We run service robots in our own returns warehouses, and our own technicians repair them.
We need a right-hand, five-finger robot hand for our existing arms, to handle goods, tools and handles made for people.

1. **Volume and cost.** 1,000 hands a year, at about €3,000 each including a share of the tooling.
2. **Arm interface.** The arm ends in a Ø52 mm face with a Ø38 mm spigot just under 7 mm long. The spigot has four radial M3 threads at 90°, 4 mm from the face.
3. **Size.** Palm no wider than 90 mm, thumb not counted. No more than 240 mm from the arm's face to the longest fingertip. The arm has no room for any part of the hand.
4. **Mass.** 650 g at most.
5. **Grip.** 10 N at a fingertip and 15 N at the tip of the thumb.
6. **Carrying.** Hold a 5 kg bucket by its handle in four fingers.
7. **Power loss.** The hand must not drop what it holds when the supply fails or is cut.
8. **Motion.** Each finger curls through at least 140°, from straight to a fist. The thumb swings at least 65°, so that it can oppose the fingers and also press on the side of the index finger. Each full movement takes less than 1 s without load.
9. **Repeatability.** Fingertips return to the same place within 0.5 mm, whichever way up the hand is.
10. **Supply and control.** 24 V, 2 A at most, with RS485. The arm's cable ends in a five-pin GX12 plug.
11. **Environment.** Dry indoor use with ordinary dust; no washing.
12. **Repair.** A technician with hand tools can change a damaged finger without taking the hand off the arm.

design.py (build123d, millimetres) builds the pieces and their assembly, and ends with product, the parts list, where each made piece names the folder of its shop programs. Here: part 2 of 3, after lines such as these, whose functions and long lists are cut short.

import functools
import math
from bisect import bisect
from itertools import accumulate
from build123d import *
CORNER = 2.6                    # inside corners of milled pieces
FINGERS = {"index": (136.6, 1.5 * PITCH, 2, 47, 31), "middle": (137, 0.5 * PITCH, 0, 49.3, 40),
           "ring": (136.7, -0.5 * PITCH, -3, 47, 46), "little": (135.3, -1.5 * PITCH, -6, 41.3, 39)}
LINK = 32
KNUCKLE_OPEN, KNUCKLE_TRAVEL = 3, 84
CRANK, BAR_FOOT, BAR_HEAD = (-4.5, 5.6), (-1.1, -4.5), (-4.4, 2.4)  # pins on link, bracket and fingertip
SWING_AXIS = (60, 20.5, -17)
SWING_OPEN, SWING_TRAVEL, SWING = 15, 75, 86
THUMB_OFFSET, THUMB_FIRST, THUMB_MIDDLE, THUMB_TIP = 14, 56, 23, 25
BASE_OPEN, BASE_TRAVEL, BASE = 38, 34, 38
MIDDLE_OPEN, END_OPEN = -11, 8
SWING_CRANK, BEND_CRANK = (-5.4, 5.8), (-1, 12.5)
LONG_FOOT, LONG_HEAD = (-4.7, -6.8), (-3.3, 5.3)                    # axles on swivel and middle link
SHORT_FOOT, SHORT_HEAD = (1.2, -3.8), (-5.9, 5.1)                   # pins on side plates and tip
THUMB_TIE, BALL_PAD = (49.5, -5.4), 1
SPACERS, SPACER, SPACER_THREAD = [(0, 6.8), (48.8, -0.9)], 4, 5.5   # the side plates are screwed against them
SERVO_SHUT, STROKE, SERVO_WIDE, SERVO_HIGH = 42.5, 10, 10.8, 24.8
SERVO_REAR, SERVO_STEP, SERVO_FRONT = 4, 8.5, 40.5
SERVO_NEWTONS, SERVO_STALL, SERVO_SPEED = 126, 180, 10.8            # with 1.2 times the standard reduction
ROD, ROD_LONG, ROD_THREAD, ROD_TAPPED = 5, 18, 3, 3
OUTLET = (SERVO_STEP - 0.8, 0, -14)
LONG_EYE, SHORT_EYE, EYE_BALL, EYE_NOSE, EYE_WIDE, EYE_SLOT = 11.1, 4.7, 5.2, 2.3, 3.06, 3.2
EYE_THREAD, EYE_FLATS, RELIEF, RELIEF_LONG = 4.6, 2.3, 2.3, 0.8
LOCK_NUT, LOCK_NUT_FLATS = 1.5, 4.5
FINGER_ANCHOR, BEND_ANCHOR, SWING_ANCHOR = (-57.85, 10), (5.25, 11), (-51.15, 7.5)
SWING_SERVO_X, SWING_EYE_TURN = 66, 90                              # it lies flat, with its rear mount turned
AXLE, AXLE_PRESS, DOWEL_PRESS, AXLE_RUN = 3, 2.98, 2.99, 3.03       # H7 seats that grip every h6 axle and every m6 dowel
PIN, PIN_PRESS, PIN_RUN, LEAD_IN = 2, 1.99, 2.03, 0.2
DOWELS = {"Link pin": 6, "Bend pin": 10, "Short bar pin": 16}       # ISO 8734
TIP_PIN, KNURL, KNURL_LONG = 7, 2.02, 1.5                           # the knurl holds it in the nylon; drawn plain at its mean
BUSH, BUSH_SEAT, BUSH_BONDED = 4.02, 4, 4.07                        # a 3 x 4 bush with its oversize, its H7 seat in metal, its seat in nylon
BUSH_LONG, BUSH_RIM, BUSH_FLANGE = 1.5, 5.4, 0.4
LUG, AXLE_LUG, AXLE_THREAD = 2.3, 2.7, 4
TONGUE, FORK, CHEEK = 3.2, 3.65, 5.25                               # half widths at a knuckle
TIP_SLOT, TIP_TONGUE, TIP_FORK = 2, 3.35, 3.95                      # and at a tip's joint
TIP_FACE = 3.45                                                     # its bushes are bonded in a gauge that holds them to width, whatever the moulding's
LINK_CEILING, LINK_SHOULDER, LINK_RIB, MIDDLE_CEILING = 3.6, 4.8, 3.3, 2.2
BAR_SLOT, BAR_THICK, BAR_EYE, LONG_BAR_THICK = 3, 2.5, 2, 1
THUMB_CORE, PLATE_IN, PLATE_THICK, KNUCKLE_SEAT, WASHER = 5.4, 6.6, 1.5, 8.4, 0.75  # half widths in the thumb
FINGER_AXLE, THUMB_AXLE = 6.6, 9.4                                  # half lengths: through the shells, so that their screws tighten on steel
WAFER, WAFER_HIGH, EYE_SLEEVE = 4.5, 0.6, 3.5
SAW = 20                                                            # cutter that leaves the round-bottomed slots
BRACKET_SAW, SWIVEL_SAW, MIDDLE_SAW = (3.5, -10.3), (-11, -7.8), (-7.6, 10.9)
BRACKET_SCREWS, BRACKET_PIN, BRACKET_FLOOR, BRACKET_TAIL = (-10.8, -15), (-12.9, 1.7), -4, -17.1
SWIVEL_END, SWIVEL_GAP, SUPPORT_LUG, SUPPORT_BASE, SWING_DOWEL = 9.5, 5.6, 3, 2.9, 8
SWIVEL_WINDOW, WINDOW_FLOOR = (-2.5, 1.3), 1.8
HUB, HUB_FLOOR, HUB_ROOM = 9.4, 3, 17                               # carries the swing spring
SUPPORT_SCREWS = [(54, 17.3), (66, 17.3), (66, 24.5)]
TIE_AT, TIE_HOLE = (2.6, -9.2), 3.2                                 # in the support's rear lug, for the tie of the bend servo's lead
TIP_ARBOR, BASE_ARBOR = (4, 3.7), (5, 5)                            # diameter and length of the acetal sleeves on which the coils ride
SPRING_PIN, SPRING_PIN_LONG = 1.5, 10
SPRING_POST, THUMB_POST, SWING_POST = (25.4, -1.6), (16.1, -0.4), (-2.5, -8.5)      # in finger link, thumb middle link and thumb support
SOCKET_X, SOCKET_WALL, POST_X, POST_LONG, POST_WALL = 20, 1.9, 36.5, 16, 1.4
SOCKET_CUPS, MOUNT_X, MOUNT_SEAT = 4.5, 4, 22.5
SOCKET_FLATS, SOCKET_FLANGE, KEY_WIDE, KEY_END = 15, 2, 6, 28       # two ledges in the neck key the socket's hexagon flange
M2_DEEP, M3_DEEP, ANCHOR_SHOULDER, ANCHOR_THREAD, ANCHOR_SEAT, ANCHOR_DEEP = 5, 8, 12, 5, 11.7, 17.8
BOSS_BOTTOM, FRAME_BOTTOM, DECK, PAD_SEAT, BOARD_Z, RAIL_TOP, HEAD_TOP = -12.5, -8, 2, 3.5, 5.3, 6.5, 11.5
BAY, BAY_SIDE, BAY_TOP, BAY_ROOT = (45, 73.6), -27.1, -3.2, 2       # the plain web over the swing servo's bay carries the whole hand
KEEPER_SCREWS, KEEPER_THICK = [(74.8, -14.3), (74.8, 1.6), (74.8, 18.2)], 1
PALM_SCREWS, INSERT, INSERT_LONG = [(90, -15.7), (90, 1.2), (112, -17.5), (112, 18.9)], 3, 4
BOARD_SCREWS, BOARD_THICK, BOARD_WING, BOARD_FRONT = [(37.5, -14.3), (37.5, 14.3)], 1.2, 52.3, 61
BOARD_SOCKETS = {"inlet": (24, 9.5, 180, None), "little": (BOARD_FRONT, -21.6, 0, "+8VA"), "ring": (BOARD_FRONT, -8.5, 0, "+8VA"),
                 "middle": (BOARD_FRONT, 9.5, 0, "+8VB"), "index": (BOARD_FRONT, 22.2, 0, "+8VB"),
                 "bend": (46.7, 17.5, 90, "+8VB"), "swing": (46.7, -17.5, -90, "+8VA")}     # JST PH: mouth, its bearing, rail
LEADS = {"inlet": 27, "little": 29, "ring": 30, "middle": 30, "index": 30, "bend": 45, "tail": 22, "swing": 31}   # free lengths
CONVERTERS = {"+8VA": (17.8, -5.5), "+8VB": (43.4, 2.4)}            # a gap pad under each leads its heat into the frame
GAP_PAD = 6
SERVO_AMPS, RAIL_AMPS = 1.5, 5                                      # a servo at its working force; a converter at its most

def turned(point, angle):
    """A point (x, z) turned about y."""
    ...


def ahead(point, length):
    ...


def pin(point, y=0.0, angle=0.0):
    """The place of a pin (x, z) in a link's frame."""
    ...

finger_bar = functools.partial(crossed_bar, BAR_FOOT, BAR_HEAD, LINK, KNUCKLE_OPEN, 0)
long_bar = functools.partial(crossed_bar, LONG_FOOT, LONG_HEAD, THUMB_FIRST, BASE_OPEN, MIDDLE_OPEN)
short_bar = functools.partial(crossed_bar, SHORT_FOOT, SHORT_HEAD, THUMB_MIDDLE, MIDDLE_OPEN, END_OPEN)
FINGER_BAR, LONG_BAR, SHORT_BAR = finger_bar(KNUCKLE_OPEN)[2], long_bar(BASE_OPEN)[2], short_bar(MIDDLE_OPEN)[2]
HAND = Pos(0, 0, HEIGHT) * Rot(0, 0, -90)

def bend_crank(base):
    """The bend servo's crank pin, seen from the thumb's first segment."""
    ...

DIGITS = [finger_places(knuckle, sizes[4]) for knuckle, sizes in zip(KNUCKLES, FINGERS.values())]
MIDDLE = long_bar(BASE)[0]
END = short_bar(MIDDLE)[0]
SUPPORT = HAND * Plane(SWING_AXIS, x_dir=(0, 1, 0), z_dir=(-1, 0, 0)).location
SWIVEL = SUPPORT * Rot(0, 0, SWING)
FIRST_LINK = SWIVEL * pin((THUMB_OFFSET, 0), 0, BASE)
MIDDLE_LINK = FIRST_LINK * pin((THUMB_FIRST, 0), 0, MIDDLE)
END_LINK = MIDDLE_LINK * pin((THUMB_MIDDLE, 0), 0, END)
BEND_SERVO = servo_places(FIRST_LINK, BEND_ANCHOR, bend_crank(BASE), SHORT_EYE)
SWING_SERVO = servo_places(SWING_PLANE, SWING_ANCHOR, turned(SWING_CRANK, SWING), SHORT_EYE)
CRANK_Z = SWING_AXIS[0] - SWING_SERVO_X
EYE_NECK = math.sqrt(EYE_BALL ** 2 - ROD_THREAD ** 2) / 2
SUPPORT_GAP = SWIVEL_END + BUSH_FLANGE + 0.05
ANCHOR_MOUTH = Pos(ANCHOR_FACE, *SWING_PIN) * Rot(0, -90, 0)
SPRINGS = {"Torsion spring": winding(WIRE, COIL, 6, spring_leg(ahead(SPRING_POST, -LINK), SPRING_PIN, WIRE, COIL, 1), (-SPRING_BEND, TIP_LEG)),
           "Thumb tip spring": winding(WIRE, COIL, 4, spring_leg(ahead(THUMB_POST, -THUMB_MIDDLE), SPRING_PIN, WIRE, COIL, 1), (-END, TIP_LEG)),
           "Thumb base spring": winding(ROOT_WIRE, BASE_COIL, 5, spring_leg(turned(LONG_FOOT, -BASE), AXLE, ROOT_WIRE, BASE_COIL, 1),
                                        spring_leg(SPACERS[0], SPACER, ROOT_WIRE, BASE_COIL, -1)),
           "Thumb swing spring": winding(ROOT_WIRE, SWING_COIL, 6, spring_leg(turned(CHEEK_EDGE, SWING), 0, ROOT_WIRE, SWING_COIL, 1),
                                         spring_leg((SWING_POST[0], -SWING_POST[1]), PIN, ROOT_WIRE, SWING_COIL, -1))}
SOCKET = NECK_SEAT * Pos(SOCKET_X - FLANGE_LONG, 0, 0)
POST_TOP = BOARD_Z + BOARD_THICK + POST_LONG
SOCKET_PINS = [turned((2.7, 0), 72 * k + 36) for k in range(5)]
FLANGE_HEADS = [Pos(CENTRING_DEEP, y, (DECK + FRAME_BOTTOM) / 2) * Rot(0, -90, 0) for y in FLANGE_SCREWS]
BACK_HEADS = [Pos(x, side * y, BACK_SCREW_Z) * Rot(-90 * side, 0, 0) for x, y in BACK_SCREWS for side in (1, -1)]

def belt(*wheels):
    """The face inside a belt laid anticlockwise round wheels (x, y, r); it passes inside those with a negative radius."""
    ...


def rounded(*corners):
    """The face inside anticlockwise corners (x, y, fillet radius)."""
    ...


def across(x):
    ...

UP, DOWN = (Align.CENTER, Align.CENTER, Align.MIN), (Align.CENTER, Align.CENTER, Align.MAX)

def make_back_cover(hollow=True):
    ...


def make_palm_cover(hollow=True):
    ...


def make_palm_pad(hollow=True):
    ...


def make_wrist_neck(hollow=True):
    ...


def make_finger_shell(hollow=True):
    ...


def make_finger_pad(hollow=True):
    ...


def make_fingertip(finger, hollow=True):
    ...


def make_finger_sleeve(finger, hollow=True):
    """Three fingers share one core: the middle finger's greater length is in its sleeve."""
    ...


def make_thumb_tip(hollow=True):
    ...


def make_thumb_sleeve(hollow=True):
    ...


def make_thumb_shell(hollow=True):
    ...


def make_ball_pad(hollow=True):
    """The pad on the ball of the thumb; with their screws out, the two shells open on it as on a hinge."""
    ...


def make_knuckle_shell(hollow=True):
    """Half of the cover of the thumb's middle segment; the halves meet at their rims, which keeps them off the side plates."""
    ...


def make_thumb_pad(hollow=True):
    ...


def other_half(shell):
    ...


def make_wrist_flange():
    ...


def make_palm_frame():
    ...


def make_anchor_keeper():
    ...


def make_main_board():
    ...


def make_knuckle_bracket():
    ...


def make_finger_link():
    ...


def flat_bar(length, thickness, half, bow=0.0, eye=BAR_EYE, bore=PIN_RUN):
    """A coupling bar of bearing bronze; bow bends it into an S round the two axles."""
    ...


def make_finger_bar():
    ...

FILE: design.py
def make_long_bar():
    return flat_bar(LONG_BAR, LONG_BAR_THICK, 1.8, eye=AXLE_LUG, bore=AXLE_RUN)


def make_short_bar():
    return flat_bar(SHORT_BAR, BAR_THICK, 1.4)


def make_thumb_support():
    top = SWING_AXIS[2] - BAY_TOP
    with BuildPart() as support:
        with BuildSketch():
            add(belt((-5.8, top, 0), (6.5, top, 0), (6.5, top + SUPPORT_BASE, 0), (0, 0, 4), (-5.8, top + SUPPORT_BASE, 0)))
            Circle(BUSH_SEAT / 2, mode=Mode.SUBTRACT)
        extrude(amount=SUPPORT_GAP + SUPPORT_LUG, both=True)
        with Locations((*SWING_POST, SUPPORT_GAP)):
            Cylinder(PIN_PRESS / 2, SUPPORT_LUG, align=UP, mode=Mode.SUBTRACT)
        with Locations((*TIE_AT, SUPPORT_GAP)):
            Cylinder(TIE_HOLE / 2, SUPPORT_LUG, align=UP, mode=Mode.SUBTRACT)
        with Locations((0, top + SUPPORT_BASE + 15, 0)):
            Box(30, 30, 2 * SUPPORT_GAP, mode=Mode.SUBTRACT)
        with BuildSketch(Plane.XZ):                     # way for the bend servo's lead
            add(rounded((0.3, -1.5, CORNER), (12, -1.5, 0), (12, SUPPORT_GAP, 0), (0.3, SUPPORT_GAP, CORNER)))
            with Locations([(y - SWING_AXIS[1], SWING_AXIS[0] - x) for x, y in SUPPORT_SCREWS]):
                Circle(1)
        extrude(amount=20, mode=Mode.SUBTRACT)
    return support.part


def make_thumb_swivel():
    crank, flat, nose = (SWING_CRANK[0], -SWING_CRANK[1]), -2.8, THUMB_OFFSET + 4
    with BuildPart() as swivel:
        with BuildSketch():
            add(rounded((nose, -THUMB_CORE, 0), (nose, THUMB_CORE, 0), (flat, THUMB_CORE, 4), (flat, -THUMB_CORE, 4)))
        extrude(amount=SWIVEL_END, both=True)
        with BuildSketch(Plane.XY.offset(-SWIVEL_END)):     # crank, hooked to clear the rod and its nut
            add(belt((1.5, 0, 0), (flat, 0, 0), (flat - 1.6, -2, -1.6), (*crank, LUG), (1, -THUMB_CORE - CORNER, -CORNER), (1.5, -THUMB_CORE, 0)))
        extrude(amount=SWIVEL_END + SWIVEL_WINDOW[0])
        with BuildSketch(Plane.XZ):
            add(belt((-9, -SWIVEL_END, 0), (*ahead(LONG_FOOT, THUMB_OFFSET), AXLE_LUG), (THUMB_OFFSET, 0, 3.6), (5, SWIVEL_END - 3, 3), (-9, SWIVEL_END, 0)))
            with Locations((THUMB_OFFSET, 0)):
                Circle(BUSH_SEAT / 2, mode=Mode.SUBTRACT)
                with Locations(LONG_FOOT):
                    Circle(AXLE_PRESS / 2, mode=Mode.SUBTRACT)
        extrude(amount=10, both=True, mode=Mode.INTERSECT)
        for floor, end in ((THUMB_CORE, -1), (WINDOW_FLOOR, 5.2)):      # window in which the lead crosses the swing axis; one wall stands
            with BuildSketch(Plane.XZ.offset(-floor)):
                add(belt(*[(x, sum(SWIVEL_WINDOW) / 2, (SWIVEL_WINDOW[1] - SWIVEL_WINDOW[0]) / 2) for x in (-10, end)]))
            extrude(amount=20, mode=Mode.SUBTRACT)
        with BuildSketch(Plane.XY.offset(HUB_FLOOR)):
            Circle(HUB_ROOM / 2)
        extrude(amount=10, mode=Mode.SUBTRACT)
        with BuildSketch(Plane.XY.offset(SWIVEL_WINDOW[1])):
            Circle(HUB / 2)
        extrude(amount=SWIVEL_END - SWIVEL_WINDOW[1])
        with BuildSketch():
            Circle(DOWEL_PRESS / 2)
            with Locations(crank):
                Circle(PIN_PRESS / 2)
            with Locations((THUMB_OFFSET, 0)):          # the lead and the base spring lie between the cheeks
                SlotOverall(2 * THUMB_OFFSET - HUB - 0.2, SWIVEL_GAP)
        extrude(amount=SWIVEL_END, both=True, mode=Mode.SUBTRACT)
        with Locations((*SWIVEL_SAW, CRANK_Z)):
            Cylinder(SAW / 2, EYE_SLOT, mode=Mode.SUBTRACT)
    return swivel.part


def plate_holes(closing):
    """Axles and pins are pressed into the side plate; the closing plate slips over them.
    The two are drilled and reamed in one stack and stay a pair; the closing plate's holes are then opened."""
    axle, dowel, small = (AXLE_RUN, AXLE_RUN, PIN_RUN) if closing else (AXLE_PRESS, DOWEL_PRESS, PIN_PRESS)
    return [((0, 0), axle), (BEND_ANCHOR, dowel), (THUMB_TIE, axle), ((THUMB_FIRST, 0), BUSH_SEAT), (ahead(SHORT_FOOT, THUMB_FIRST), small)]


def plate_screws(closing):
    return [Pos(x, y, 0) * Rot(180, 0, 0) if closing else Pos(x, y, PLATE_THICK) for x, y in SPACERS]


def make_thumb_plate(closing=False, drilled=True):
    head = ahead(turned(LONG_HEAD, MIDDLE_OPEN), THUMB_FIRST)
    with BuildPart() as plate:
        with BuildSketch():
            add(belt((0, 0, 3.3), (41, -9.3, -6), (*THUMB_TIE, 2.8), (*ahead(SHORT_FOOT, THUMB_FIRST), LUG), (THUMB_FIRST, 0, 3.6), (*head, -LUG),
                     (42, 9, 3), (*BEND_ANCHOR, 3), (*SPACERS[0], 3.2)))
            add(rounded((11, 0.5, 2), (41, 0.5, 2), (39, 7.5, 2), (11, 9, 2)), mode=Mode.SUBTRACT)
        extrude(amount=PLATE_THICK)
        if drilled:
            for point, bore in plate_holes(closing):
                with Locations(point):
                    Hole(bore / 2)
            with Locations(plate_screws(closing)):
                CounterSinkHole(1.1, 2.25, counter_sink_angle=90)
    return plate.part


def make_thumb_link():
    with BuildPart() as link:
        with BuildSketch(Plane.XZ):
            add(belt((0, 0, 2.6), (3.5, -2.5, -1.6), (THUMB_MIDDLE, 0, 3.4), (13, 4.5, 2), (6, 9.8, -CORNER), (*BEND_CRANK, LUG), (-3.65, 9.5, -1.6),
                     (*LONG_HEAD, 2.5)))
            with Locations((0, 0), (THUMB_MIDDLE, 0), LONG_HEAD):
                Circle(AXLE_PRESS / 2, mode=Mode.SUBTRACT)
            with Locations(BEND_CRANK):
                Circle(PIN_PRESS / 2, mode=Mode.SUBTRACT)
            with Locations(THUMB_POST):
                Circle(SPRING_PIN / 2, mode=Mode.SUBTRACT)
        extrude(amount=THUMB_CORE, both=True)
        with BuildSketch(Plane.XZ):
            with Locations(MIDDLE_SAW):
                Circle(SAW / 2)
        extrude(amount=EYE_SLOT / 2, both=True, mode=Mode.SUBTRACT)
        with BuildSketch(Plane.XY.offset(MIDDLE_CEILING)):      # channel for the short bar
            Rectangle(60, EYE_SLOT)
        extrude(amount=-10, mode=Mode.SUBTRACT)
        with BuildSketch():
            with Locations((THUMB_MIDDLE, 0)):
                RectangleRounded(19, 2 * TIP_FORK, 1.6)
                SlotOverall(32, EYE_SLOT)
        extrude(amount=10, both=True, mode=Mode.SUBTRACT)
    return link.part


def make_rod_eye(reach):
    end, crest = -reach - ROD_TAPPED, ROD_THREAD / 2
    relief = end + EYE_THREAD
    with BuildPart() as eye:
        with BuildSketch():
            with BuildLine():
                shank = Polyline((EYE_BALL / 2, 0), (end, 0), (end, crest - 0.3), (end + 0.3, crest), (relief, crest), (relief, RELIEF / 2),
                                 (relief + RELIEF_LONG, RELIEF / 2), (relief + RELIEF_LONG, crest), (-EYE_NECK, crest))
                ThreePointArc(shank @ 1, (0, EYE_BALL / 2), shank @ 0)
            make_face()
        revolve(axis=Axis.X)
        split(bisect_by=across(EYE_NOSE), keep=Keep.BOTTOM)
        with Locations(sides(Pos(), EYE_WIDE / 2)):
            Box(2 * EYE_FLATS, 10, 2, align=UP, mode=Mode.SUBTRACT)
        Cylinder(PIN_RUN / 2, EYE_BALL, rotation=(90, 0, 0), mode=Mode.SUBTRACT)
    return eye.part


def tapped_rod(size, half, thread, pitch, depth):
    with BuildPart() as rod:
        Cylinder(size / 2, 2 * half)
        chamfer(rod.edges().filter_by(GeomType.CIRCLE), LEAD_IN)
        Hole((thread - pitch) / 2)
        with Locations((0, 0, half), (0, 0, -half)):
            Cylinder(thread / 2, 2 * depth, mode=Mode.SUBTRACT)
    return rod.part


def make_axle(half):
    """Tapped M1.6 at both ends for the screws that keep the shells and the long bars on."""
    return tapped_rod(AXLE, half, 1.6, 0.35, AXLE_THREAD)


def make_plate_spacer():
    return tapped_rod(SPACER, PLATE_IN, 2, 0.4, SPACER_THREAD)


def make_tip_pin():
    with BuildPart() as tip_pin:
        Cylinder(PIN / 2, TIP_PIN)
        with Locations((0, 0, -TIP_PIN / 2)):
            Cylinder(KNURL / 2, KNURL_LONG, align=UP)
        ends = tip_pin.edges().filter_by(GeomType.CIRCLE).sort_by(Axis.Z)
        chamfer([ends[0], ends[-1]], LEAD_IN)
    return tip_pin.part


def make_torsion_spring(name):
    wire, coil, ends, legs = (SPRINGS[name][word] for word in ("wire", "coil", "ends", "legs"))
    with BuildPart() as spring:
        with BuildSketch(Plane.XZ):
            Circle(coil + wire / 2 + 0.01)
            Circle(coil - wire / 2 - 0.01, mode=Mode.SUBTRACT)
        extrude(amount=ends[1].position.Y + wire / 2 + 0.01, both=True)
        for end, leg, align in zip(ends, legs, (UP, DOWN)):
            with Locations(end):
                Cylinder(wire / 2, leg, align=align)
    return spring.part


# ---------------------------------------------------------------- bought parts

def make_servo_case(eye_turn=0):
    """Coreless motor, reducer, lead screw, position strip, driver and force cell."""
    half = SERVO_WIDE / 2
    with BuildPart() as case:
        with BuildSketch(across(SERVO_REAR)):
            with Locations((0, half - SERVO_HIGH / 2)):
                RectangleRounded(SERVO_WIDE, SERVO_HIGH, 2.5)
        extrude(amount=SERVO_FRONT - SERVO_REAR)
        with Locations((0, 0, -8)):
            Box(2 * SERVO_STEP, 20, 20, align=DOWN, mode=Mode.SUBTRACT)
        with Locations([(21.5 + 2 * k, side * half, -7) for k in range(6) for side in (1, -1)]):
            Box(0.8, 0.8, 30, mode=Mode.SUBTRACT)
        with Locations(across(SERVO_FRONT)):
            Cylinder(4, SERVO_SHUT - SERVO_FRONT - 0.5, align=UP)
        with Locations(Pos(OUTLET) * Rot(0, 90, 0)):
            Cylinder(2, 1, align=UP)
        with BuildSketch(Plane.XZ.rotated((eye_turn, 0, 0))):   # the rear mount is a spherical plain bearing
            add(belt((0, 0, 3.5), (SERVO_REAR + 0.5, -2.5, 0), (SERVO_REAR + 0.5, 2.5, 0)))
            Circle(AXLE_RUN / 2, mode=Mode.SUBTRACT)
        extrude(amount=3, both=True)
        with Locations(across(SERVO_SHUT - ROD_LONG - 0.05)):
            Cylinder(ROD / 2 + 0.02, ROD_LONG, align=UP, mode=Mode.SUBTRACT)
            Cylinder(3.27, STROKE + 3.1, align=UP, mode=Mode.SUBTRACT)
    return case.part


def make_servo_rod():
    with BuildPart() as rod:
        with Locations(across(-ROD_LONG)):
            Cylinder(ROD / 2, ROD_LONG, align=UP)
            Cylinder(3.25, 3, align=UP)
        with Locations(across(0)):
            Cylinder(ROD_THREAD / 2, ROD_TAPPED + 1, align=DOWN, mode=Mode.SUBTRACT)
    return rod.part


def make_bush():
    """The two of a joint are reamed in line once they are in."""
    with BuildPart() as bush:
        Cylinder(BUSH / 2, BUSH_LONG, align=DOWN)
        chamfer(bush.edges().sort_by(Axis.Z)[0], 0.2)
        Cylinder(BUSH_RIM / 2, BUSH_FLANGE, align=UP)
        Hole(AXLE_RUN / 2)
    return bush.part


def make_washer(size, thickness):
    with BuildPart() as washer:
        Cylinder(size / 2, thickness, align=UP)
        Hole(1.55)
    return washer.part


def make_lock_nut():
    with BuildPart() as nut:
        with BuildSketch(across(0)):
            RegularPolygon(LOCK_NUT_FLATS / 2, 6, major_radius=False)
            Circle(ROD / 2, mode=Mode.INTERSECT)
            Circle(ROD_THREAD / 2, mode=Mode.SUBTRACT)
        extrude(amount=LOCK_NUT)
    return nut.part


def make_insert():
    with BuildPart() as insert:
        Cylinder(INSERT / 2, INSERT_LONG, align=DOWN)
        Hole(1)
    return insert.part


def make_gap_pad():
    with BuildPart() as pad:                            # squeezed from 2 thick
        Box(GAP_PAD, GAP_PAD, BOARD_Z - PAD_SEAT, align=UP)
    return pad.part


def make_dowel(size, length):
    with BuildPart() as dowel:
        Cylinder(size / 2, length, align=UP)
        chamfer(dowel.edges().filter_by(GeomType.CIRCLE), size / 10)
    return dowel.part


def make_spring_post():
    with BuildPart() as post:
        Cylinder(SPRING_PIN / 2 + 0.04, SPRING_PIN_LONG, align=UP)
        chamfer(post.edges().filter_by(GeomType.CIRCLE), 0.15)
        Hole(0.47)
        Box(1, 0.2, 20, align=(Align.MIN, Align.CENTER, Align.CENTER), mode=Mode.SUBTRACT)
    return post.part


def make_screw(head, size, length):
    with BuildPart() as screw:
        Cylinder(size / 2, length, align=DOWN)
        chamfer(screw.edges().sort_by(Axis.Z)[0], 0.11 * size)
        top = {"pan": 0.81 * size, "cap": size, "countersunk": 0}[head]
        if head == "countersunk":
            Cone(size / 2, 1.12 * size, 0.62 * size, align=DOWN)
        else:
            Cylinder(size if head == "pan" else 0.95 * size, top, align=UP)
            fillet(screw.edges().sort_by(Axis.Z)[-1], (0.42 if head == "pan" else 0.1) * size)
        with BuildSketch(Plane.XY.offset(top)):
            if head == "pan":
                Rectangle(size, size / 4)
                Rectangle(size / 4, size)
            else:
                RegularPolygon((0.375 if head == "cap" else 0.33) * size, 6, major_radius=False)
        extrude(amount=-0.45 * size, mode=Mode.SUBTRACT)
    return screw.part


def make_wafer_screw():
    with BuildPart() as screw:
        Cylinder(0.8, 3, align=DOWN)
        Cylinder(WAFER / 2, WAFER_HIGH, align=UP)
        rims = screw.edges().filter_by(GeomType.CIRCLE).sort_by(Axis.Z)
        chamfer([rims[0], rims[-1]], 0.17)
        with BuildSketch(Plane.XY.offset(WAFER_HIGH)):  # T5 socket
            Circle(0.72)
            with PolarLocations(0.8, 6):
                Circle(0.27, mode=Mode.SUBTRACT)
        extrude(amount=-0.55, mode=Mode.SUBTRACT)
    return screw.part


def make_shoulder_screw():
    with BuildPart() as screw:
        Cylinder(AXLE / 2 - 0.01, ANCHOR_SHOULDER, align=DOWN)
        chamfer(screw.edges().sort_by(Axis.Z)[0], LEAD_IN)
        Cylinder(1.25, ANCHOR_SHOULDER + ANCHOR_THREAD, align=DOWN)
        Cylinder(2.5, 2, align=UP)
        with BuildSketch(Plane.XY.offset(2)):
            RegularPolygon(1, 6, major_radius=False)
        extrude(amount=-1.3, mode=Mode.SUBTRACT)
    return screw.part


def make_post():
    with BuildPart() as post:
        with BuildSketch():
            RegularPolygon(2.25, 6, major_radius=False)
        extrude(amount=POST_LONG)
        Cylinder(1.25, 5, align=DOWN)
        with Locations((0, 0, POST_LONG)):
            Hole(1.25, 6)
    return post.part


def make_socket():
    """GX12 panel socket for mounting from behind; z = 0 is the inside of the panel."""
    with BuildPart() as socket:
        with BuildSketch():
            RegularPolygon(SOCKET_FLATS / 2, 6, major_radius=False)
            Circle(0.56 * SOCKET_FLATS, mode=Mode.INTERSECT)
        extrude(amount=-SOCKET_FLANGE)
        Cylinder(6, 8.5, align=UP)
        with Locations((0, 0, 8.5)):
            Cylinder(4.8, 6.5, align=DOWN, mode=Mode.SUBTRACT)
        with Locations((4.8, 0, 2)):
            Cylinder(0.7, 6, align=UP)
        with Locations([(x, y, -SOCKET_CUPS) for x, y in SOCKET_PINS]):
            Cylinder(0.55, SOCKET_CUPS + 7, align=UP)
    return socket.part


def make_cup_sleeve():
    with BuildPart() as sleeve:                         # it runs on over the wire's insulation
        Cylinder(0.95, SOCKET_CUPS - SOCKET_FLANGE, align=UP)
        Hole(0.57)
    return sleeve.part


def make_socket_nut():
    with BuildPart() as nut:
        Cylinder(7.6, 2, align=UP)
        Hole(6)
        with PolarLocations(7.6, 4, 45):
            Box(1.4, 1.6, 6, mode=Mode.SUBTRACT)
    return nut.part


# ---------------------------------------------------------------- assembly

def at(place, *point):
    return list((place * Pos(*(point or (0, 0, 0)))).position)


def way(place, *direction):
    return list((place * Pos(*direction)).position - place.position)


def sides(place, half, point=(0, 0), inward=False):
    """Two places on an axle, at -y and then at +y, with z pointing out."""
    return [place * pin(point, side * half) * Rot(90 * side * (1 if inward else -1), 0, 0) for side in (-1, 1)]


def through(place, point, length=0.0):
    """The place of a dowel or flat piece of that length, centred on a link."""
    return place * pin(point, length / 2) * Rot(90, 0, 0)


def some(piece, *numbers):
    return [f"{piece}-{n}" for n in numbers]


def put(copies, place, direction, travel):
    return {"put": [copies] if isinstance(copies, str) else copies, "from": way(place, *direction), "travel": travel}


def put_pair(copies, place, travel):
    return [put(copy, place, (0, side, 0), travel) for copy, side in zip(copies, (-1, 1))]


def hinge(name, on, moves, place, axis=(0, 1, 0), **more):
    return {"name": name, "type": "hinge", "on": on, "moves": moves, "at": at(place), "axis": way(place, *axis), **more}


def loop(first, second, place):
    return {"between": [first, second], "at": at(place), "axis": way(place, 0, 1, 0)}


def span(start, travel, posed):
    return [round(start - posed, 2), round(start + travel - posed, 2)]


def servo_joints(name, on, servo):
    return [hinge(f"{name} servo pivot", on, f"{name} servo", servo["case"]),
            {"name": f"{name} stroke", "type": "slide", "on": f"{name} servo", "moves": f"{name} rod", "at": at(servo["case"], SERVO_FRONT, 0, 0),
             "axis": way(servo["case"], 1, 0, 0), "range": span(0, STROKE, servo["out"])}]


def servo_group(name, case, rod, nut, eye, place):
    return {"group": f"{name} drive", "steps": [{"put": [eye]}, put(nut, place, (-1, 0, 0), 8), put([case, rod], place, (-1, 0, 0), 8)]}


def spring_group(name, spring, arbor, place):
    return {"group": f"{name} spring", "steps": [{"put": [spring]}, put(arbor, place, (0, 1, 0), 8)]}


def sprung(copy, place, first, second):
    """A torsion spring, from the tip of its leg on the first body to that on the second."""
    spring = SPRINGS[copy.rpartition("-")[0]]
    tips = [at(place * end, 0, 0, side * leg) for end, leg, side in zip(spring["ends"], spring["legs"], (1, -1))]
    return {"copy": copy, "from": [first, tips[0]], "to": [second, tips[1]]}


def drive(joint, case, rod, anchor, crank, start, travel):
    """The servo's force at the joint where its lever is shortest, and the mean speed without load; crank gives the pin's place at an angle."""
    reach = [math.dist(anchor, crank(start + k / 10)) for k in range(10 * travel + 1)]
    arm = min(b - a for a, b in zip(reach, reach[1:])) / math.radians(0.1) / 1000
    return {"joint": joint, "by": [case, rod], "rated": round(SERVO_NEWTONS * arm, 2), "peak": round(SERVO_STALL * arm, 2),
            "speed": round(travel * SERVO_SPEED / STROKE), "brake": True}      # no brake is fitted: the lead screw locks itself


def socket_nets(name):
    return ["GND", "VIN", "VIN", "A", "B", "GND"] if name == "inlet" else [f"+8V_{name.upper()}", "GND", "TXD", "RXD"]


def board_end(name):
    return {"board": "Main board-1", "ref": f"J{list(BOARD_SOCKETS).index(name) + 1}"}


def servo_lead(name, case, place, *via, **holds):
    """The four wires that a servo comes with, cut to length and crimped; the supply pair bears 2.5 A, more than its fuse."""
    cores = zip(socket_nets(name), ("AWG26 flex red", "AWG26 flex black", "AWG28 flex yellow", "AWG28 flex blue"), (SERVO_AMPS, SERVO_AMPS, 0.01, 0.01))
    outlet = place * Pos(OUTLET)
    return {"name": f"{name.title()} servo lead", "after": case if name in FINGERS else "Neck post-1",
            "ends": {"servo": {"on": case, "by": "lead", "at": at(outlet), "out": way(outlet, -1, 0, 0),
                               "pins": {str(k + 1): at(outlet * Rot(90 * k + 45, 0, 0), 0, 0.6, 0) for k in range(4)}},
                     "board": {**board_end(name), "after": "Neck post-1", "fitted_in_place": name == "bend",
                               "keyed": "by place; the servos share one pin-out and an addressed bus, so a swap does no harm"}},
            "holds": holds,
            "runs": [{"via": ["servo", LEADS[name], *via, "board"], "cover": "sleeve"}],
            "wires": [[net, f"servo.{k + 1}", f"board.{k + 1}", wire, amps] for k, (net, wire, amps) in enumerate(cores)]}


def inlet_harness():
    """From the socket's five cups to the board, where two contacts share each pole of the supply."""
    socket = HAND * SOCKET * Pos(0, 0, -SOCKET_CUPS)
    cores = zip(socket_nets("inlet"), (1, 2, 2, 3, 4, 5), ("black", "red", "red", "yellow", "green", "black"), (1, 1, 1, 0.06, 0.06, 1))
    return {"name": "Inlet", "after": "@neck",
            "ends": {"socket": {"on": "Socket-1", "by": "solder", "at": at(socket), "out": way(socket, 0, 0, -1),
                                "pins": {str(k + 1): at(socket, *cup, 0) for k, cup in enumerate(SOCKET_PINS)}}, "board": board_end("inlet")},
            "runs": [{"via": ["socket", LEADS["inlet"], at(HAND, 17, 0, 11), at(HAND, 14.5, 6, 8), "board"], "cover": "twisted"}],
            "wires": [[net, f"socket.{cup}", f"board.{k + 1}", f"AWG24 PTFE {colour}", amps] for k, (net, cup, colour, amps) in enumerate(cores)]}


def finger_mechanism(k, name, tip, sleeve):
    """One finger's share of the product."""
    d, n = DIGITS[k], k + 1
    bracket, link, bar, spring, arbor, post, pad, case, rod, nut, eye, anchor = (f"{piece}-{n}" for piece in (
        "Knuckle bracket", "Finger link", "Finger bar", "Torsion spring", "Tip arbor", "Spring post", "Finger pad", "Servo case", "Servo rod", "Lock nut",
        "Long rod eye", "Anchor pin"))
    shells = [f"Finger shell left-{n}", f"Finger shell right-{n}"]
    foot, crank, head = *some("Link pin", n, n + 4), f"Tip pin-{n}"
    root_bushes, tip_bushes = some("Bush", 2 * n - 1, 2 * n), some("Bush", 2 * n + 7, 2 * n + 8)
    axles, screws = some("Finger axle", 2 * n - 1, 2 * n), some("Shell screw", *range(4 * n - 3, 4 * n + 1))
    return {
        "bodies": {f"{name} link": [link, crank, post, spring, arbor, pad, *shells, *axles, *screws], f"{name} tip": [tip, sleeve, head, *tip_bushes],
                   f"{name} bar": [bar], f"{name} servo": [case], f"{name} rod": [rod, nut, eye]},
        "joins": [*[[copy, bracket, "press"] for copy in (foot, *root_bushes)], *[[copy, link, "press"] for copy in (crank, post, *axles)],
                  [head, tip, "press"], *[[copy, tip, "glue"] for copy in (sleeve, *tip_bushes)],
                  [pad, shells[0], "glue"]],            # to one half only, so that the shells come off
        "joints": [hinge(f"{name} knuckle", "palm", f"{name} link", d["root"], range=span(KNUCKLE_OPEN, KNUCKLE_TRAVEL, d["angle"])),
                   hinge(f"{name} middle joint", f"{name} link", f"{name} tip", d["joint"], range=span(0, finger_bar(KNUCKLE_OPEN + KNUCKLE_TRAVEL)[0], d["curl"])),
                   hinge(f"{name} bar pivot", "palm", f"{name} bar", d["bar"]), *servo_joints(name, "palm", d)],
        "loops": [loop(f"{name} bar", f"{name} tip", d["tip"] * pin(BAR_HEAD)), loop(f"{name} rod", f"{name} link", d["eye"])],
        "drives": [drive(f"{name} knuckle", case, rod, FINGER_ANCHOR, functools.partial(turned, CRANK), KNUCKLE_OPEN, KNUCKLE_TRAVEL)],
        "springs": [sprung(spring, d["joint"], f"{name} link", f"{name} tip")],
        "order": [{"group": f"{name} fingertip", "steps": [{"put": [tip]}, *put_pair(tip_bushes, d["tip"], 8), put(sleeve, d["tip"], (1, 0, -0.15), 50)]},
                  servo_group(name, case, rod, nut, eye, d["case"]), spring_group(name, spring, arbor, d["joint"]),
                  {"group": f"{name} finger", "steps": [
                      {"put": [bracket]}, *put_pair(root_bushes, d["root"], 6), put(bar, d["bar"], (0, 0, -1), 12), put(foot, d["root"], (0, 1, 0), 10),
                      put(f"@{name} fingertip", d["bar"], (1, 0, 0), 15), put(head, d["root"], (0, 1, 0), 12), put(f"@{name} spring", d["tip"], (0, 0, -1), 15),
                      put(link, d["link"], (0, 0, 1), 20), put([*axles, post], d["link"], (0, 1, 0), 14),
                      put(f"@{name} drive", d["case"], (-1, 0, 0), 20), put(crank, d["link"], (0, 1, 0), 12), put(anchor, d["link"], (0, 1, 0), 14),
                      *put_pair(shells, d["link"], 12), *put_pair([screws[::2], screws[1::2]], d["link"], 8),
                      {"put": [pad], "path": [way(d["link"], 18, 0, 0), way(d["tip"], 65, 0, -6)]}]}]}     # stretched over tip and shells

def thumb_mechanism():
    """The thumb's share of the product."""
    support, swivel, link, tip, sleeve, pad = "Thumb support-1", "Thumb swivel-1", "Thumb middle link-1", "Thumb tip-1", "Thumb sleeve-1", "Thumb pad-1"
    plate, closing, bars, spacers, eye_sleeves = "Thumb side plate-1", "Thumb closing plate-1", *(some(piece, 1, 2) for piece in ("Long thumb bar", "Plate spacer", "Eye sleeve"))
    shells, knuckles = ["Thumb shell left-1", "Thumb shell right-1"], ["Thumb knuckle shell left-1", "Thumb knuckle shell right-1"]
    ties = [*some("Thumb axle", 1, 2), "Thumb anchor pin-1", "Short bar pin-1"]
    in_swivel = ["Link pin-9", "Finger axle-10", *some("Swing pin", 1, 2), *some("Bush", 19, 20)]
    in_link = ["Bend pin-1", *some("Thumb axle", 3, 4), "Finger axle-9", "Spring post-5"]
    side, other_side = (FIRST_LINK, (0, 1, 0), 20), (FIRST_LINK, (0, -1, 0), 20)
    rear, front = (SUPPORT, (0, 0, 1), 12), (SUPPORT, (0, 0, -1), 12)
    return {
        "bodies": {"thumb swivel": [swivel, *in_swivel, "Thumb swing spring-1", "Thumb base spring-1", *some("Shell screw", 27, 28)],
                   "thumb first": [plate, closing, *spacers, *eye_sleeves, *shells, *ties, "Thumb ball pad-1", *some("Bush", 21, 22), *some("Thrust washer", 1, 2),
                                   "Base arbor-1", *some("Countersunk screw", 5, 6, 7, 8), *some("Shell screw", 17, 18, 19, 20)],
                   "thumb middle": [link, pad, *knuckles, *in_link, "Thumb tip spring-1", "Tip arbor-5", *some("Thrust washer", 3, 4), *some("Shell screw", *range(21, 27))],
                   "thumb tip": [tip, sleeve, "Tip pin-5", *some("Bush", 23, 24)],
                   "left long bar": bars[:1], "right long bar": bars[1:], "short bar": ["Short thumb bar-1"],
                   "bend servo": ["Servo case-5"], "bend rod": ["Servo rod-5", "Lock nut-5", "Short rod eye-1"],
                   "swing servo": ["Swing servo case-1"], "swing rod": ["Swing servo rod-1", "Lock nut-6", "Short rod eye-2"]},
        "joins": [*[[copy, support, "press"] for copy in (*some("Bush", 17, 18), "Link pin-10")], *[[copy, swivel, "press"] for copy in in_swivel],
                  *[[copy, plate, "press"] for copy in (*ties, "Bush-21")], ["Bush-22", closing, "press"], *[[copy, link, "press"] for copy in in_link],
                  ["Tip pin-5", tip, "press"], *[[copy, tip, "glue"] for copy in (sleeve, *some("Bush", 23, 24))],
                  [pad, knuckles[0], "glue"], *[["Thumb ball pad-1", shell, "glue"] for shell in shells]],
        "joints": [hinge("thumb swing", "palm", "thumb swivel", SWIVEL, (0, 0, 1), range=span(SWING_OPEN, SWING_TRAVEL, SWING)),
                   hinge("thumb bend", "thumb swivel", "thumb first", FIRST_LINK, range=span(BASE_OPEN, BASE_TRAVEL, BASE)),
                   hinge("thumb middle joint", "thumb first", "thumb middle", MIDDLE_LINK, range=span(MIDDLE_OPEN, MIDDLE_SHUT - MIDDLE_OPEN, MIDDLE)),
                   hinge("thumb end joint", "thumb middle", "thumb tip", END_LINK, range=span(END_OPEN, short_bar(MIDDLE_SHUT)[0] - END_OPEN, END)),
                   hinge("left long bar pivot", "thumb swivel", "left long bar", LONG_BARS[0]),
                   hinge("right long bar pivot", "thumb swivel", "right long bar", LONG_BARS[1]),
                   hinge("short bar pivot", "thumb first", "short bar", SHORT_BAR_PLACE),
                   *servo_joints("bend", "thumb first", BEND_SERVO), *servo_joints("swing", "palm", SWING_SERVO)],
        "loops": [loop("left long bar", "thumb middle", LONG_BARS[0] * Pos(LONG_BAR, 0, 0)), loop("right long bar", "thumb middle", LONG_BARS[1] * Pos(LONG_BAR, 0, 0)),
                  loop("short bar", "thumb tip", END_LINK * pin(SHORT_HEAD)), loop("bend rod", "thumb middle", BEND_SERVO["eye"]),
                  loop("swing rod", "thumb swivel", SWING_SERVO["eye"])],
        "drives": [drive("thumb swing", "Swing servo case-1", "Swing servo rod-1", SWING_ANCHOR, functools.partial(turned, SWING_CRANK), SWING_OPEN, SWING_TRAVEL),
                   drive("thumb bend", "Servo case-5", "Servo rod-5", BEND_ANCHOR, bend_crank, BASE_OPEN, BASE_TRAVEL)],
        "springs": [sprung("Thumb swing spring-1", SWING_SPRING, "thumb swivel", "palm"), sprung("Thumb base spring-1", FIRST_LINK, "thumb swivel", "thumb first"),
                    sprung("Thumb tip spring-1", END_JOINT, "thumb middle", "thumb tip")],
        "order": [{"group": "thumb end", "steps": [{"put": [tip]}, *put_pair(some("Bush", 23, 24), END_LINK, 8), put(sleeve, END_LINK, (1, 0, 0), 30)]},
                  servo_group("bend", "Servo case-5", "Servo rod-5", "Lock nut-5", "Short rod eye-1", BEND_SERVO["case"]),
                  servo_group("swing", "Swing servo case-1", "Swing servo rod-1", "Lock nut-6", "Short rod eye-2", SWING_SERVO["case"]),
                  spring_group("thumb base", "Thumb base spring-1", "Base arbor-1", FIRST_LINK), spring_group("thumb tip", "Thumb tip spring-1", "Tip arbor-5", END_JOINT),
                  {"group": "thumb support", "steps": [
                      {"put": [support]}, *[{"put": [f"Bush-{n}"], "path": [way(SUPPORT, 0, 0, 4 * s), way(SUPPORT, 0, 15, 0)]} for n, s in ((17, 1), (18, -1))],
                      put("Link pin-10", *rear)]},
                  {"group": "thumb root", "steps": [        # on the bench; the swing pins are pressed from outside, until flush with the lugs
                      {"put": [swivel]}, *put_pair(some("Bush", 19, 20), SWIVEL, 8), put("Finger axle-10", *side),
                      put("@swing drive", SWING_SERVO["case"], (-1, 0, 0), 20), put("Link pin-9", *front), put("Thumb swing spring-1", *rear),
                      put("@thumb support", SUPPORT, (0, -1, 0), 20), put("Swing pin-1", *front), put("Swing pin-2", *rear),
                      put("@thumb base spring", FIRST_LINK, (1, 0, 0), 12), put("Thumb axle-1", *side),
                      *put_pair(some("Thrust washer", 1, 2), SWIVEL, 8)]},
                  {"group": "side plate", "steps": [{"put": [plate]}, put(["Bush-21", "Thumb axle-2", *spacers], *side), put(some("Countersunk screw", 5, 7), *other_side)]},
                  {"group": "closing plate", "steps": [{"put": [closing]}, put("Bush-22", *other_side)]},
                  {"group": "thumb", "steps": [
                      {"put": ["@thumb end"]}, put("Short thumb bar-1", SHORT_BAR_PLACE, (-1, 0, 0), 10), put("Tip pin-5", *side),
                      put("@thumb tip spring", END_LINK, (0, 0, -1), 15), put(link, MIDDLE_LINK, (-1, 0, 1), 25), put(in_link[1:], *side),
                      *put_pair(some("Thrust washer", 3, 4), FIRST_LINK, 8), put("@bend drive", BEND_SERVO["case"], (-1, 0, 0), 15), put(in_link[0], *side),
                      put(bars[0], *other_side), put("@thumb root", FIRST_LINK, (0, 1, 0), 25), put(bars[1], *side), *put_pair(some("Shell screw", 27, 28), SWIVEL, 8),
                      put("@side plate", *other_side), put(eye_sleeves[0], FIRST_LINK, (0, 0, 1), 10), put(ties[2:], *side), put(eye_sleeves[1], *side),
                      put("@closing plate", *side), put(some("Countersunk screw", 6, 8), *side),
                      *put_pair(shells, FIRST_LINK, 15), *put_pair(knuckles, FIRST_LINK, 15),
                      *put_pair([some("Shell screw", *range(n, 27, 2)) for n in (17, 18)], FIRST_LINK, 12),
                      put("Thumb ball pad-1", FIRST_LINK, (0, 0, -1), 22),
                      {"put": [pad], "path": [way(MIDDLE_LINK, 14, 0, 0), way(END_LINK, 35, 0, 0)]}]}]}    # stretched over tip and shells


MIDDLE_SHUT = long_bar(BASE_OPEN + BASE_TRAVEL)[0]
LONG_BARS = [FIRST_LINK * long_bar(BASE)[1] * Pos(0, side * (THUMB_CORE + PLATE_IN) / 2, 0) for side in (-1, 1)]
SHORT_BAR_PLACE = MIDDLE_LINK * short_bar(MIDDLE)[1]
FLAT, UNDER = Rot(90, 0, 0), Rot(180, 0, 0)
END_JOINT, SWING_SPRING = MIDDLE_LINK * Pos(THUMB_MIDDLE, 0, 0), SUPPORT * Pos(0, 0, (HUB_FLOOR + SWIVEL_END) / 2) * FLAT

if __name__ == "__main__":
    bush, washer, servo_case, servo_rod = make_bush(), make_washer(BUSH_RIM, WASHER), make_servo_case(), make_servo_rod()
    bracket, finger_link, bar, spring, pad = make_knuckle_bracket(), make_finger_link(), make_finger_bar(), make_torsion_spring("Torsion spring"), make_finger_pad()
    left_shell, right_shell, fingertip, sleeve = make_finger_shell(), other_half(make_finger_shell()), make_fingertip("index"), make_finger_sleeve("index")
    finger_axle, thumb_axle, long_eye, short_eye = make_axle(FINGER_AXLE), make_axle(THUMB_AXLE), make_rod_eye(LONG_EYE), make_rod_eye(SHORT_EYE)
    thumb_bar, spacer, spring_post, lock_nut, eye_sleeve = make_long_bar(), make_plate_spacer(), make_spring_post(), make_lock_nut(), make_washer(5, EYE_SLEEVE)
    tip_arbor, cup_sleeve, support_screw = make_washer(*TIP_ARBOR), make_cup_sleeve(), make_screw("countersunk", 2, 8)
    link_pin, bend_pin, short_bar_pin = (make_dowel(PIN, length) for length in DOWELS.values())
    anchor_pin, swing_pin, tip_pin, bracket_pin = make_dowel(AXLE, 12), make_dowel(AXLE, SWING_DOWEL), make_tip_pin(), make_spring_post()
    shell_screw, pan_screw, cap_screw, insert, gap_pad = make_wafer_screw(), make_screw("pan", 2, 5), make_screw("cap", 2, 8), make_insert(), make_gap_pad()
    sunk_screw, flange_screw, palm_screw = make_screw("countersunk", 2, 6), make_screw("countersunk", 3, 10), make_screw("cap", 2, 14)
    assembly = Compound(children=[
        HAND * make_palm_frame(),  # Palm frame-1
        HAND * make_wrist_flange(),  # Wrist flange-1
        HAND * make_wrist_neck(),  # Wrist neck-1
        HAND * make_back_cover(),  # Back cover-1
        HAND * make_palm_cover(),  # Palm cover-1
        HAND * make_palm_pad(),  # Palm pad-1
        HAND * Pos(0, 0, HEAD_TOP) * make_anchor_keeper(),  # Anchor keeper-1
        HAND * Pos(0, 0, BOARD_Z) * make_main_board(),  # Main board-1
        *[HAND * Pos(x, y, PAD_SEAT) * gap_pad for x, y in CONVERTERS.values()],  # Gap pad
        HAND * Pos(POST_X, 0, POST_TOP - POST_LONG) * make_post(),  # Neck post-1
        HAND * Pos(POST_X, 0, POST_TOP + POST_WALL) * make_screw("pan", 2.5, 6),  # Neck screw-1
        HAND * SOCKET * make_socket(),  # Socket-1
        HAND * SOCKET * Pos(0, 0, SOCKET_WALL) * make_socket_nut(),  # Socket nut-1
        *[HAND * SOCKET * Pos(x, y, -SOCKET_CUPS) * cup_sleeve for x, y in SOCKET_PINS],  # Cup sleeve
        *[HAND * head * flange_screw for head in FLANGE_HEADS],  # Flange screw
        *[HAND * head * sunk_screw for head in BACK_HEADS],  # Countersunk screw
        *[HAND * Pos(x, y, DECK) * support_screw for x, y in SUPPORT_SCREWS],  # Support screw
        *[HAND * Pos(x, y, HEAD_TOP + KEEPER_THICK) * pan_screw for x, y in KEEPER_SCREWS],  # Pan screw
        *[HAND * Pos(x, y, BOARD_Z + BOARD_THICK) * pan_screw for x, y in BOARD_SCREWS],  # Pan screw
        *[HAND * Pos(x, y, DECK) * palm_screw for x, y in PALM_SCREWS],  # Palm screw
        *[HAND * Pos(x, y, FRAME_BOTTOM) * insert for x, y in PALM_SCREWS],  # Insert
        *[d["root"] * Pos(x, 0, FRAME_BOTTOM) * UNDER * cap_screw for d in DIGITS for x in BRACKET_SCREWS],  # Bracket screw
        *[d["root"] * Pos(*BRACKET_PIN, FRAME_BOTTOM) * bracket_pin for d in DIGITS],  # Bracket pin
        *[d["root"] * bracket for d in DIGITS],  # Knuckle bracket
        *[d["link"] * finger_link for d in DIGITS],  # Finger link
        *[d["link"] * left_shell for d in DIGITS],  # Finger shell left
        *[d["link"] * right_shell for d in DIGITS],  # Finger shell right
        *[d["link"] * pad for d in DIGITS],  # Finger pad
        *[d["tip"] * fingertip for d in DIGITS[:3]],  # Fingertip
        *[d["tip"] * sleeve for d in DIGITS[::2]],  # Finger sleeve
        DIGITS[1]["tip"] * make_finger_sleeve("middle"),  # Long finger sleeve-1
        DIGITS[3]["tip"] * make_fingertip("little"),  # Short fingertip-1
        DIGITS[3]["tip"] * make_finger_sleeve("little"),  # Short finger sleeve-1
        *[through(d["bar"], (0, 0), BAR_THICK) * bar for d in DIGITS],  # Finger bar
        *[d["joint"] * spring for d in DIGITS],  # Torsion spring
        *[through(place, (0, 0), TIP_ARBOR[1]) * tip_arbor for place in (*(d["joint"] for d in DIGITS), END_JOINT)],  # Tip arbor
        *[through(d["link"], SPRING_POST, SPRING_PIN_LONG) * spring_post for d in DIGITS],  # Spring post
        *[through(d["link"], (x, 0)) * finger_axle for d in DIGITS for x in (0, LINK)],  # Finger axle
        *[place * bush for part, half in (("root", TONGUE), ("tip", TIP_FACE)) for d in DIGITS for place in sides(d[part], half)],  # Bush
        *[through(d[part], point, DOWELS["Link pin"]) * link_pin for part, point in (("root", BAR_FOOT), ("link", CRANK)) for d in DIGITS],  # Link pin
        *[through(d["tip"], BAR_HEAD) * tip_pin for d in DIGITS],  # Tip pin
        *[place * shell_screw for d in DIGITS for x in (0, LINK) for place in sides(d["link"], FINGER_AXLE, (x, 0))],  # Shell screw
        *[servo["case"] * servo_case for servo in (*DIGITS, BEND_SERVO)],  # Servo case
        *[servo["rod"] * servo_rod for servo in (*DIGITS, BEND_SERVO)],  # Servo rod
        SWING_SERVO["case"] * FLAT * make_servo_case(SWING_EYE_TURN),  # Swing servo case-1
        SWING_SERVO["rod"] * servo_rod,  # Swing servo rod-1
        *[servo["rod"] * lock_nut for servo in (*DIGITS, BEND_SERVO, SWING_SERVO)],  # Lock nut
        *[d["eye"] * long_eye for d in DIGITS],  # Long rod eye
        *[servo["eye"] * short_eye for servo in (BEND_SERVO, SWING_SERVO)],  # Short rod eye
        *[through(d["case"], (0, 0), 12) * anchor_pin for d in DIGITS],  # Anchor pin
        SUPPORT * make_thumb_support(),  # Thumb support-1
        SWIVEL * make_thumb_swivel(),  # Thumb swivel-1
        *[SWIVEL * turn * Pos(0, 0, SUPPORT_GAP + SUPPORT_LUG - SWING_DOWEL) * swing_pin for turn in (UNDER, Rot())],  # Swing pin
        *[SUPPORT * turn * Pos(0, 0, -SUPPORT_GAP) * bush for turn in (Rot(), UNDER)],  # Bush
        *[place * bush for place in sides(FIRST_LINK, THUMB_CORE) + sides(MIDDLE_LINK, PLATE_IN, inward=True) + sides(END_LINK, TIP_FACE)],  # Bush
        *[place * washer for place in sides(FIRST_LINK, PLATE_IN - WASHER) + sides(MIDDLE_LINK, THUMB_CORE)],  # Thrust washer
        FIRST_LINK * Pos(0, -PLATE_IN, 0) * FLAT * make_thumb_plate(),  # Thumb side plate-1
        FIRST_LINK * Pos(0, PLATE_IN + PLATE_THICK, 0) * FLAT * make_thumb_plate(closing=True),  # Thumb closing plate-1
        *[through(FIRST_LINK, point) * spacer for point in SPACERS],  # Plate spacer
        *[place * sunk_screw for point in SPACERS for place in sides(FIRST_LINK, PLATE_IN + PLATE_THICK, point)],  # Countersunk screw
        *[through(FIRST_LINK, point) * thumb_axle for point in ((0, 0), THUMB_TIE, (THUMB_FIRST, 0))],  # Thumb axle
        through(MIDDLE_LINK, LONG_HEAD) * thumb_axle,  # Thumb axle-4
        HAND * ANCHOR_MOUTH * Pos(0, 0, ANCHOR_SHOULDER - ANCHOR_SEAT) * make_shoulder_screw(),  # Anchor screw-1
        through(END_LINK, (0, 0)) * finger_axle,  # Finger axle-9
        through(SWIVEL, ahead(LONG_FOOT, THUMB_OFFSET)) * finger_axle,  # Finger axle-10
        through(FIRST_LINK, BEND_ANCHOR, 16) * make_dowel(AXLE, 16),  # Thumb anchor pin-1
        *[place * eye_sleeve for place in sides(FIRST_LINK, PLATE_IN - EYE_SLEEVE, BEND_ANCHOR)],  # Eye sleeve
        through(SHORT_BAR_PLACE, (0, 0), DOWELS["Short bar pin"]) * short_bar_pin,  # Short bar pin-1
        through(MIDDLE_LINK, BEND_CRANK, DOWELS["Bend pin"]) * bend_pin,  # Bend pin-1
        through(END_LINK, SHORT_HEAD) * tip_pin,  # Tip pin-5
        through(SWING_SERVO["eye"], (0, 0), DOWELS["Link pin"]) * link_pin,  # Link pin-9
        SUPPORT * Pos(*SWING_POST, SUPPORT_GAP + SUPPORT_LUG) * UNDER * link_pin,  # Link pin-10
        through(MIDDLE_LINK, THUMB_POST, SPRING_PIN_LONG) * spring_post,  # Spring post-5
        SWING_SPRING * make_torsion_spring("Thumb swing spring"),  # Thumb swing spring-1
        FIRST_LINK * make_torsion_spring("Thumb base spring"),  # Thumb base spring-1
        through(FIRST_LINK, (0, 0), BASE_ARBOR[1]) * make_washer(*BASE_ARBOR),  # Base arbor-1
        END_JOINT * make_torsion_spring("Thumb tip spring"),  # Thumb tip spring-1
        *[through(place, (0, 0), LONG_BAR_THICK) * thumb_bar for place in LONG_BARS],  # Long thumb bar
        through(SHORT_BAR_PLACE, (0, 0), BAR_THICK) * make_short_bar(),  # Short thumb bar-1
        MIDDLE_LINK * make_thumb_link(),  # Thumb middle link-1
        FIRST_LINK * make_thumb_shell(),  # Thumb shell left-1
        FIRST_LINK * other_half(make_thumb_shell()),  # Thumb shell right-1
        MIDDLE_LINK * make_knuckle_shell(),  # Thumb knuckle shell left-1
        MIDDLE_LINK * other_half(make_knuckle_shell()),  # Thumb knuckle shell right-1
        MIDDLE_LINK * make_thumb_pad(),  # Thumb pad-1
        FIRST_LINK * make_ball_pad(),  # Thumb ball pad-1
        END_LINK * make_thumb_tip(),  # Thumb tip-1
        END_LINK * make_thumb_sleeve(),  # Thumb sleeve-1
        *[place * shell_screw for point in ((0, 0), THUMB_TIE, (THUMB_FIRST, 0)) for place in sides(FIRST_LINK, THUMB_AXLE, point)],  # Shell screw
        *[place * shell_screw for place in sides(MIDDLE_LINK, THUMB_AXLE, LONG_HEAD) + sides(END_LINK, FINGER_AXLE)],  # Shell screw
        *[place * shell_screw for place in sides(SWIVEL, FINGER_AXLE, ahead(LONG_FOOT, THUMB_OFFSET))],  # Shell screw
    ])

    SHELL, PAD = "#ecd97c plastic", "#ecd97c rubber"
    # The 7075 blanks are sawn from plate with the pins' bores through its thickness, so that no press fit pulls across the grain
    MADE = [("aluminium 6061-T6", "#ecd97c paint", ["Wrist flange"]),
            ("aluminium 6061-T6", "anodised aluminium", ["Palm frame", "Thumb side plate", "Thumb closing plate"]),
            ("aluminium 7075-T6", "#d9c565 anodised aluminium", ["Knuckle bracket", "Finger link", "Thumb support", "Thumb swivel", "Thumb middle link"]),
            ("stainless steel 304", "stainless steel", ["Anchor keeper"]),
            ("phosphor bronze", "bronze", ["Finger bar", "Long thumb bar", "Short thumb bar", "Long rod eye", "Short rod eye"]),
            ("stainless steel 303", "stainless steel", ["Finger axle", "Thumb axle", "Plate spacer"]),
            ("stainless steel 420", "stainless steel", ["Tip pin"]),
            ("spring steel", "blackened steel", list(SPRINGS)),
            ("PC-ABS", SHELL, ["Wrist neck", "Back cover", "Palm cover", "Finger shell left", "Finger shell right", "Thumb shell left", "Thumb shell right",
                               "Thumb knuckle shell left", "Thumb knuckle shell right"]),
            ("PA6-GF30", SHELL, ["Fingertip", "Short fingertip", "Thumb tip"]),
            ("rubber NBR", PAD, ["Palm pad", "Finger pad", "Thumb pad", "Thumb ball pad", "Finger sleeve", "Long finger sleeve", "Short finger sleeve", "Thumb sleeve"]),
            ("FR4", "green plastic", ["Main board"])]
    # Screws have a dry nylon patch, as liquid threadlocker cracks PC-ABS; only the rod eyes are set with it
    # The five screws that bear on the back cover and the neck get 0.04 N m; the bracket screws are of class 12.9
    STANDARD = {"Neck screw": "ISO7045 M2.5x6", "Flange screw": "ISO10642 M3x10", "Countersunk screw": "ISO10642 M2x6", "Pan screw": "ISO7045 M2x5",
                "Palm screw": "ISO4762 M2x14", "Insert": "INSERT M2x4", "Bracket screw": "ISO4762 M2x8", "Support screw": "ISO10642 M2x8",
                "Swing pin": "ISO2338 3x8", "Anchor pin": "ISO2338 3x12"}
    SERVO = "linear servo actuator LASF10, 8 V 2 A, 10 mm stroke, 1.2 times the standard reduction, 126 N, self-locking, with force and position sensors and driver"

    def thread(male, size, pitch, start, end):
        return {"male": male, "d": size, "pitch": pitch, "from": start, "to": end}

    pieces = {name: {"folder": name.lower().replace(" ", "_"), "material": material, "finish": finish} for material, finish, names in MADE for name in names}
    for name in SPRINGS:
        pieces[name]["flexible"] = True
    for name, reach in (("Long rod eye", LONG_EYE), ("Short rod eye", SHORT_EYE)):
        pieces[name]["threads"] = [thread(True, 3, 0.5, [-reach - ROD_TAPPED, 0, 0], [EYE_THREAD - reach - ROD_TAPPED, 0, 0])]
    pieces |= {name: {"bought": standard} for name, standard in STANDARD.items()}
    for name, length in DOWELS.items():
        pieces[name] = {"bought": f"hardened dowel pin {PIN}x{length}, ISO 8734", "material": "stainless steel 420", "finish": "stainless steel"}
    for name in ("Spring post", "Bracket pin"):
        pieces[name] = {"bought": "slotted spring pin 1.5x10, ISO 8752", "material": "spring steel", "finish": "blackened steel"}
    for prefix, name in (("Servo", SERVO), ("Swing servo", SERVO + ", rear eye turned")):
        pieces[f"{prefix} case"] = {"bought": name, "material": "aluminium", "finish": "aluminium", "grams": 29}
        pieces[f"{prefix} rod"] = {"bought": name, "material": "stainless steel", "finish": "stainless steel", "grams": 3,
                                   "threads": [thread(False, 3, 0.5, [0, 0, 0], [-ROD_TAPPED, 0, 0])]}
    pieces |= {
        "Bush": {"bought": "flanged plain bush 3x4x1.5, solid bronze", "material": "phosphor bronze", "finish": "bronze"},
        "Shell screw": {"bought": "wafer head screw M1.6x3, Torx T5", "material": "stainless steel", "finish": "stainless steel",
                        "threads": [thread(True, 1.6, 0.35, [0, 0, 0], [0, 0, -3])]},
        "Anchor screw": {"bought": "socket shoulder screw 3x12, M2.5", "material": "stainless steel", "finish": "stainless steel",
                         "threads": [thread(True, 2.5, 0.45, [0, 0, -ANCHOR_SHOULDER], [0, 0, -ANCHOR_SHOULDER - ANCHOR_THREAD])]},
        "Lock nut": {"bought": "thin hexagon nut M3, small pattern, 4.5 across flats", "material": "stainless steel", "finish": "stainless steel",
                     "threads": [thread(False, 3, 0.5, [0, 0, 0], [LOCK_NUT, 0, 0])]},
        "Tip arbor": {"bought": "spacer sleeve 3.1x4x3.7, acetal", "material": "acetal (POM)", "finish": "white plastic"},
        "Base arbor": {"bought": "spacer sleeve 3.1x5x5, acetal", "material": "acetal (POM)", "finish": "white plastic"},
        "Cup sleeve": {"bought": "heat-shrink tubing 2.4/0.8, adhesive lined", "material": "polyolefin", "finish": "black plastic"},
        "Eye sleeve": {"bought": "spacer sleeve 3.1x5x3.5, acetal", "material": "acetal (POM)", "finish": "white plastic"},
        "Thumb anchor pin": {"bought": "hardened dowel pin 3x16, ISO 8734", "material": "stainless steel 420", "finish": "stainless steel"},
        "Gap pad": {"bought": "thermal gap pad 6x6x2, 5 W/mK, adhesive on one side", "material": "silicone", "finish": "grey rubber"},
        "Thrust washer": {"bought": "thrust washer 3.1x5.4x0.75, acetal", "material": "acetal (POM)", "finish": "white plastic"},
        "Neck post": {"bought": "hex spacer M2.5x16, male-female", "material": "brass", "finish": "brass",
                      "threads": [thread(True, 2.5, 0.45, [0, 0, 0], [0, 0, -5]), thread(False, 2.5, 0.45, [0, 0, POST_LONG], [0, 0, POST_LONG - 6])]},
        "Socket": {"bought": "GX12 5-pin panel socket with hexagon flange, 5 A, for 24 V supply and RS485", "material": "brass", "finish": "nickel", "grams": 5,
                   "threads": [thread(True, 12, 1, [0, 0, 1], [0, 0, 8.5])]},
        "Socket nut": {"bought": "slotted ring nut M12x1", "material": "brass", "finish": "nickel", "threads": [thread(False, 12, 1, [0, 0, 0], [0, 0, 2])]}}

    TIPS = [("Fingertip-1", "Finger sleeve-1"), ("Fingertip-2", "Long finger sleeve-1"), ("Fingertip-3", "Finger sleeve-2"),
            ("Short fingertip-1", "Short finger sleeve-1")]
    digits = [*(finger_mechanism(k, name, *TIPS[k]) for k, name in enumerate(FINGERS)), thumb_mechanism()]
    CUP_SLEEVES = some("Cup sleeve", 1, 2, 3, 4, 5)
    BACK, PALM_SIDE, WRIST_SIDE = (HAND, (0, 0, 1)), (HAND, (0, 0, -1)), (HAND, (-1, 0, 0))

    def gathered(word):
        return [item for digit in digits for item in digit[word]]

    def fingers_at(angle=None):
        return {f"{name} knuckle": 0 if angle is None else angle - sizes[4] for name, sizes in FINGERS.items()}

    product = {
        "name": "Five-finger dexterous robot hand, right",
        "yearly": 1000,
        "pieces": pieces,
        "bodies": {"palm": ["Palm frame-1"], **{body: copies for digit in digits for body, copies in digit["bodies"].items()}},
        "joins": [*gathered("joins"), ["Palm pad-1", "Palm cover-1", "glue"],
                  *[[f"Bracket pin-{n}", held, "press"] for n in (1, 2, 3, 4) for held in (f"Knuckle bracket-{n}", "Palm frame-1")],
                  *[[copy, "Palm frame-1", "glue"] for copy in some("Gap pad", 1, 2)], *[[copy, "Socket-1", "glue"] for copy in CUP_SLEEVES],
                  *[[copy, "Palm cover-1", "press"] for copy in some("Insert", 1, 2, 3, 4)]],     # knurled and set hot
        "tolerances": {"together": [["Thumb side plate", "Thumb closing plate"]]},
        "joints": gathered("joints"),
        "loops": gathered("loops"),
        "springs": gathered("springs"),
        "drives": gathered("drives"),
        # 24 V: from the arm through the GX12 socket, the inlet harness and J1, a 4 A fuse and the reverse blocker Q1; 3.8 A with both rails at their most. The host's stop cuts it.
        # 8 V, rail A: U1, 5 A, for the little finger (J2), the ring finger (J3) and the thumb's swing (J7).
        # 8 V, rail B: U2, 5 A, for the middle finger (J4), the index finger (J5) and the thumb's bend (J6).
        # 3.3 V: U3, 30 mA, for the controller U4 and the RS485 transceiver U5.
        # Each servo holds its own driver, position strip and force cell; its lead carries the serial bus and, behind a 2 A fuse, its supply.
        # A driver gives 1.5 A, and the motor's full 2 A for the last 0.3 s of a squeeze; then the screw holds without current.
        # The controller allots 5 A at 8 V to the six together, so that two squeeze at a time: 1.9 A at 24 V, which is the hand's rating at full grip.
        # It clears a lift only once all four knuckles have closed to 60 degrees round the handle.
        "harnesses": [
            *[servo_lead(name, f"Servo case-{k + 1}", d["case"], at(d["root"], -59, 0, -3), at(d["root"], -65, 0, 6)) for k, (name, d) in enumerate(zip(FINGERS, DIGITS))],
            servo_lead("bend", "Servo case-5", BEND_SERVO["case"], at(SWIVEL, 12, 0.4, -4.7), at(SWIVEL, 5, -0.5, -0.6), at(SWIVEL, 0, -1, -0.6),
                       "tie", LEADS["tail"], at(HAND, 49.5, 26, 5),
                       tie={"tie": "Thumb support-1", "at": at(HAND, 51.5, 25.8, -7.8), "along": way(HAND, 0, 0, 1)}),
            servo_lead("swing", "Swing servo case-1", SWING_SERVO["case"] * FLAT, at(HAND, 52, -27.5, -5), at(HAND, 49.5, -26.5, 4.5)),
            inlet_harness()],
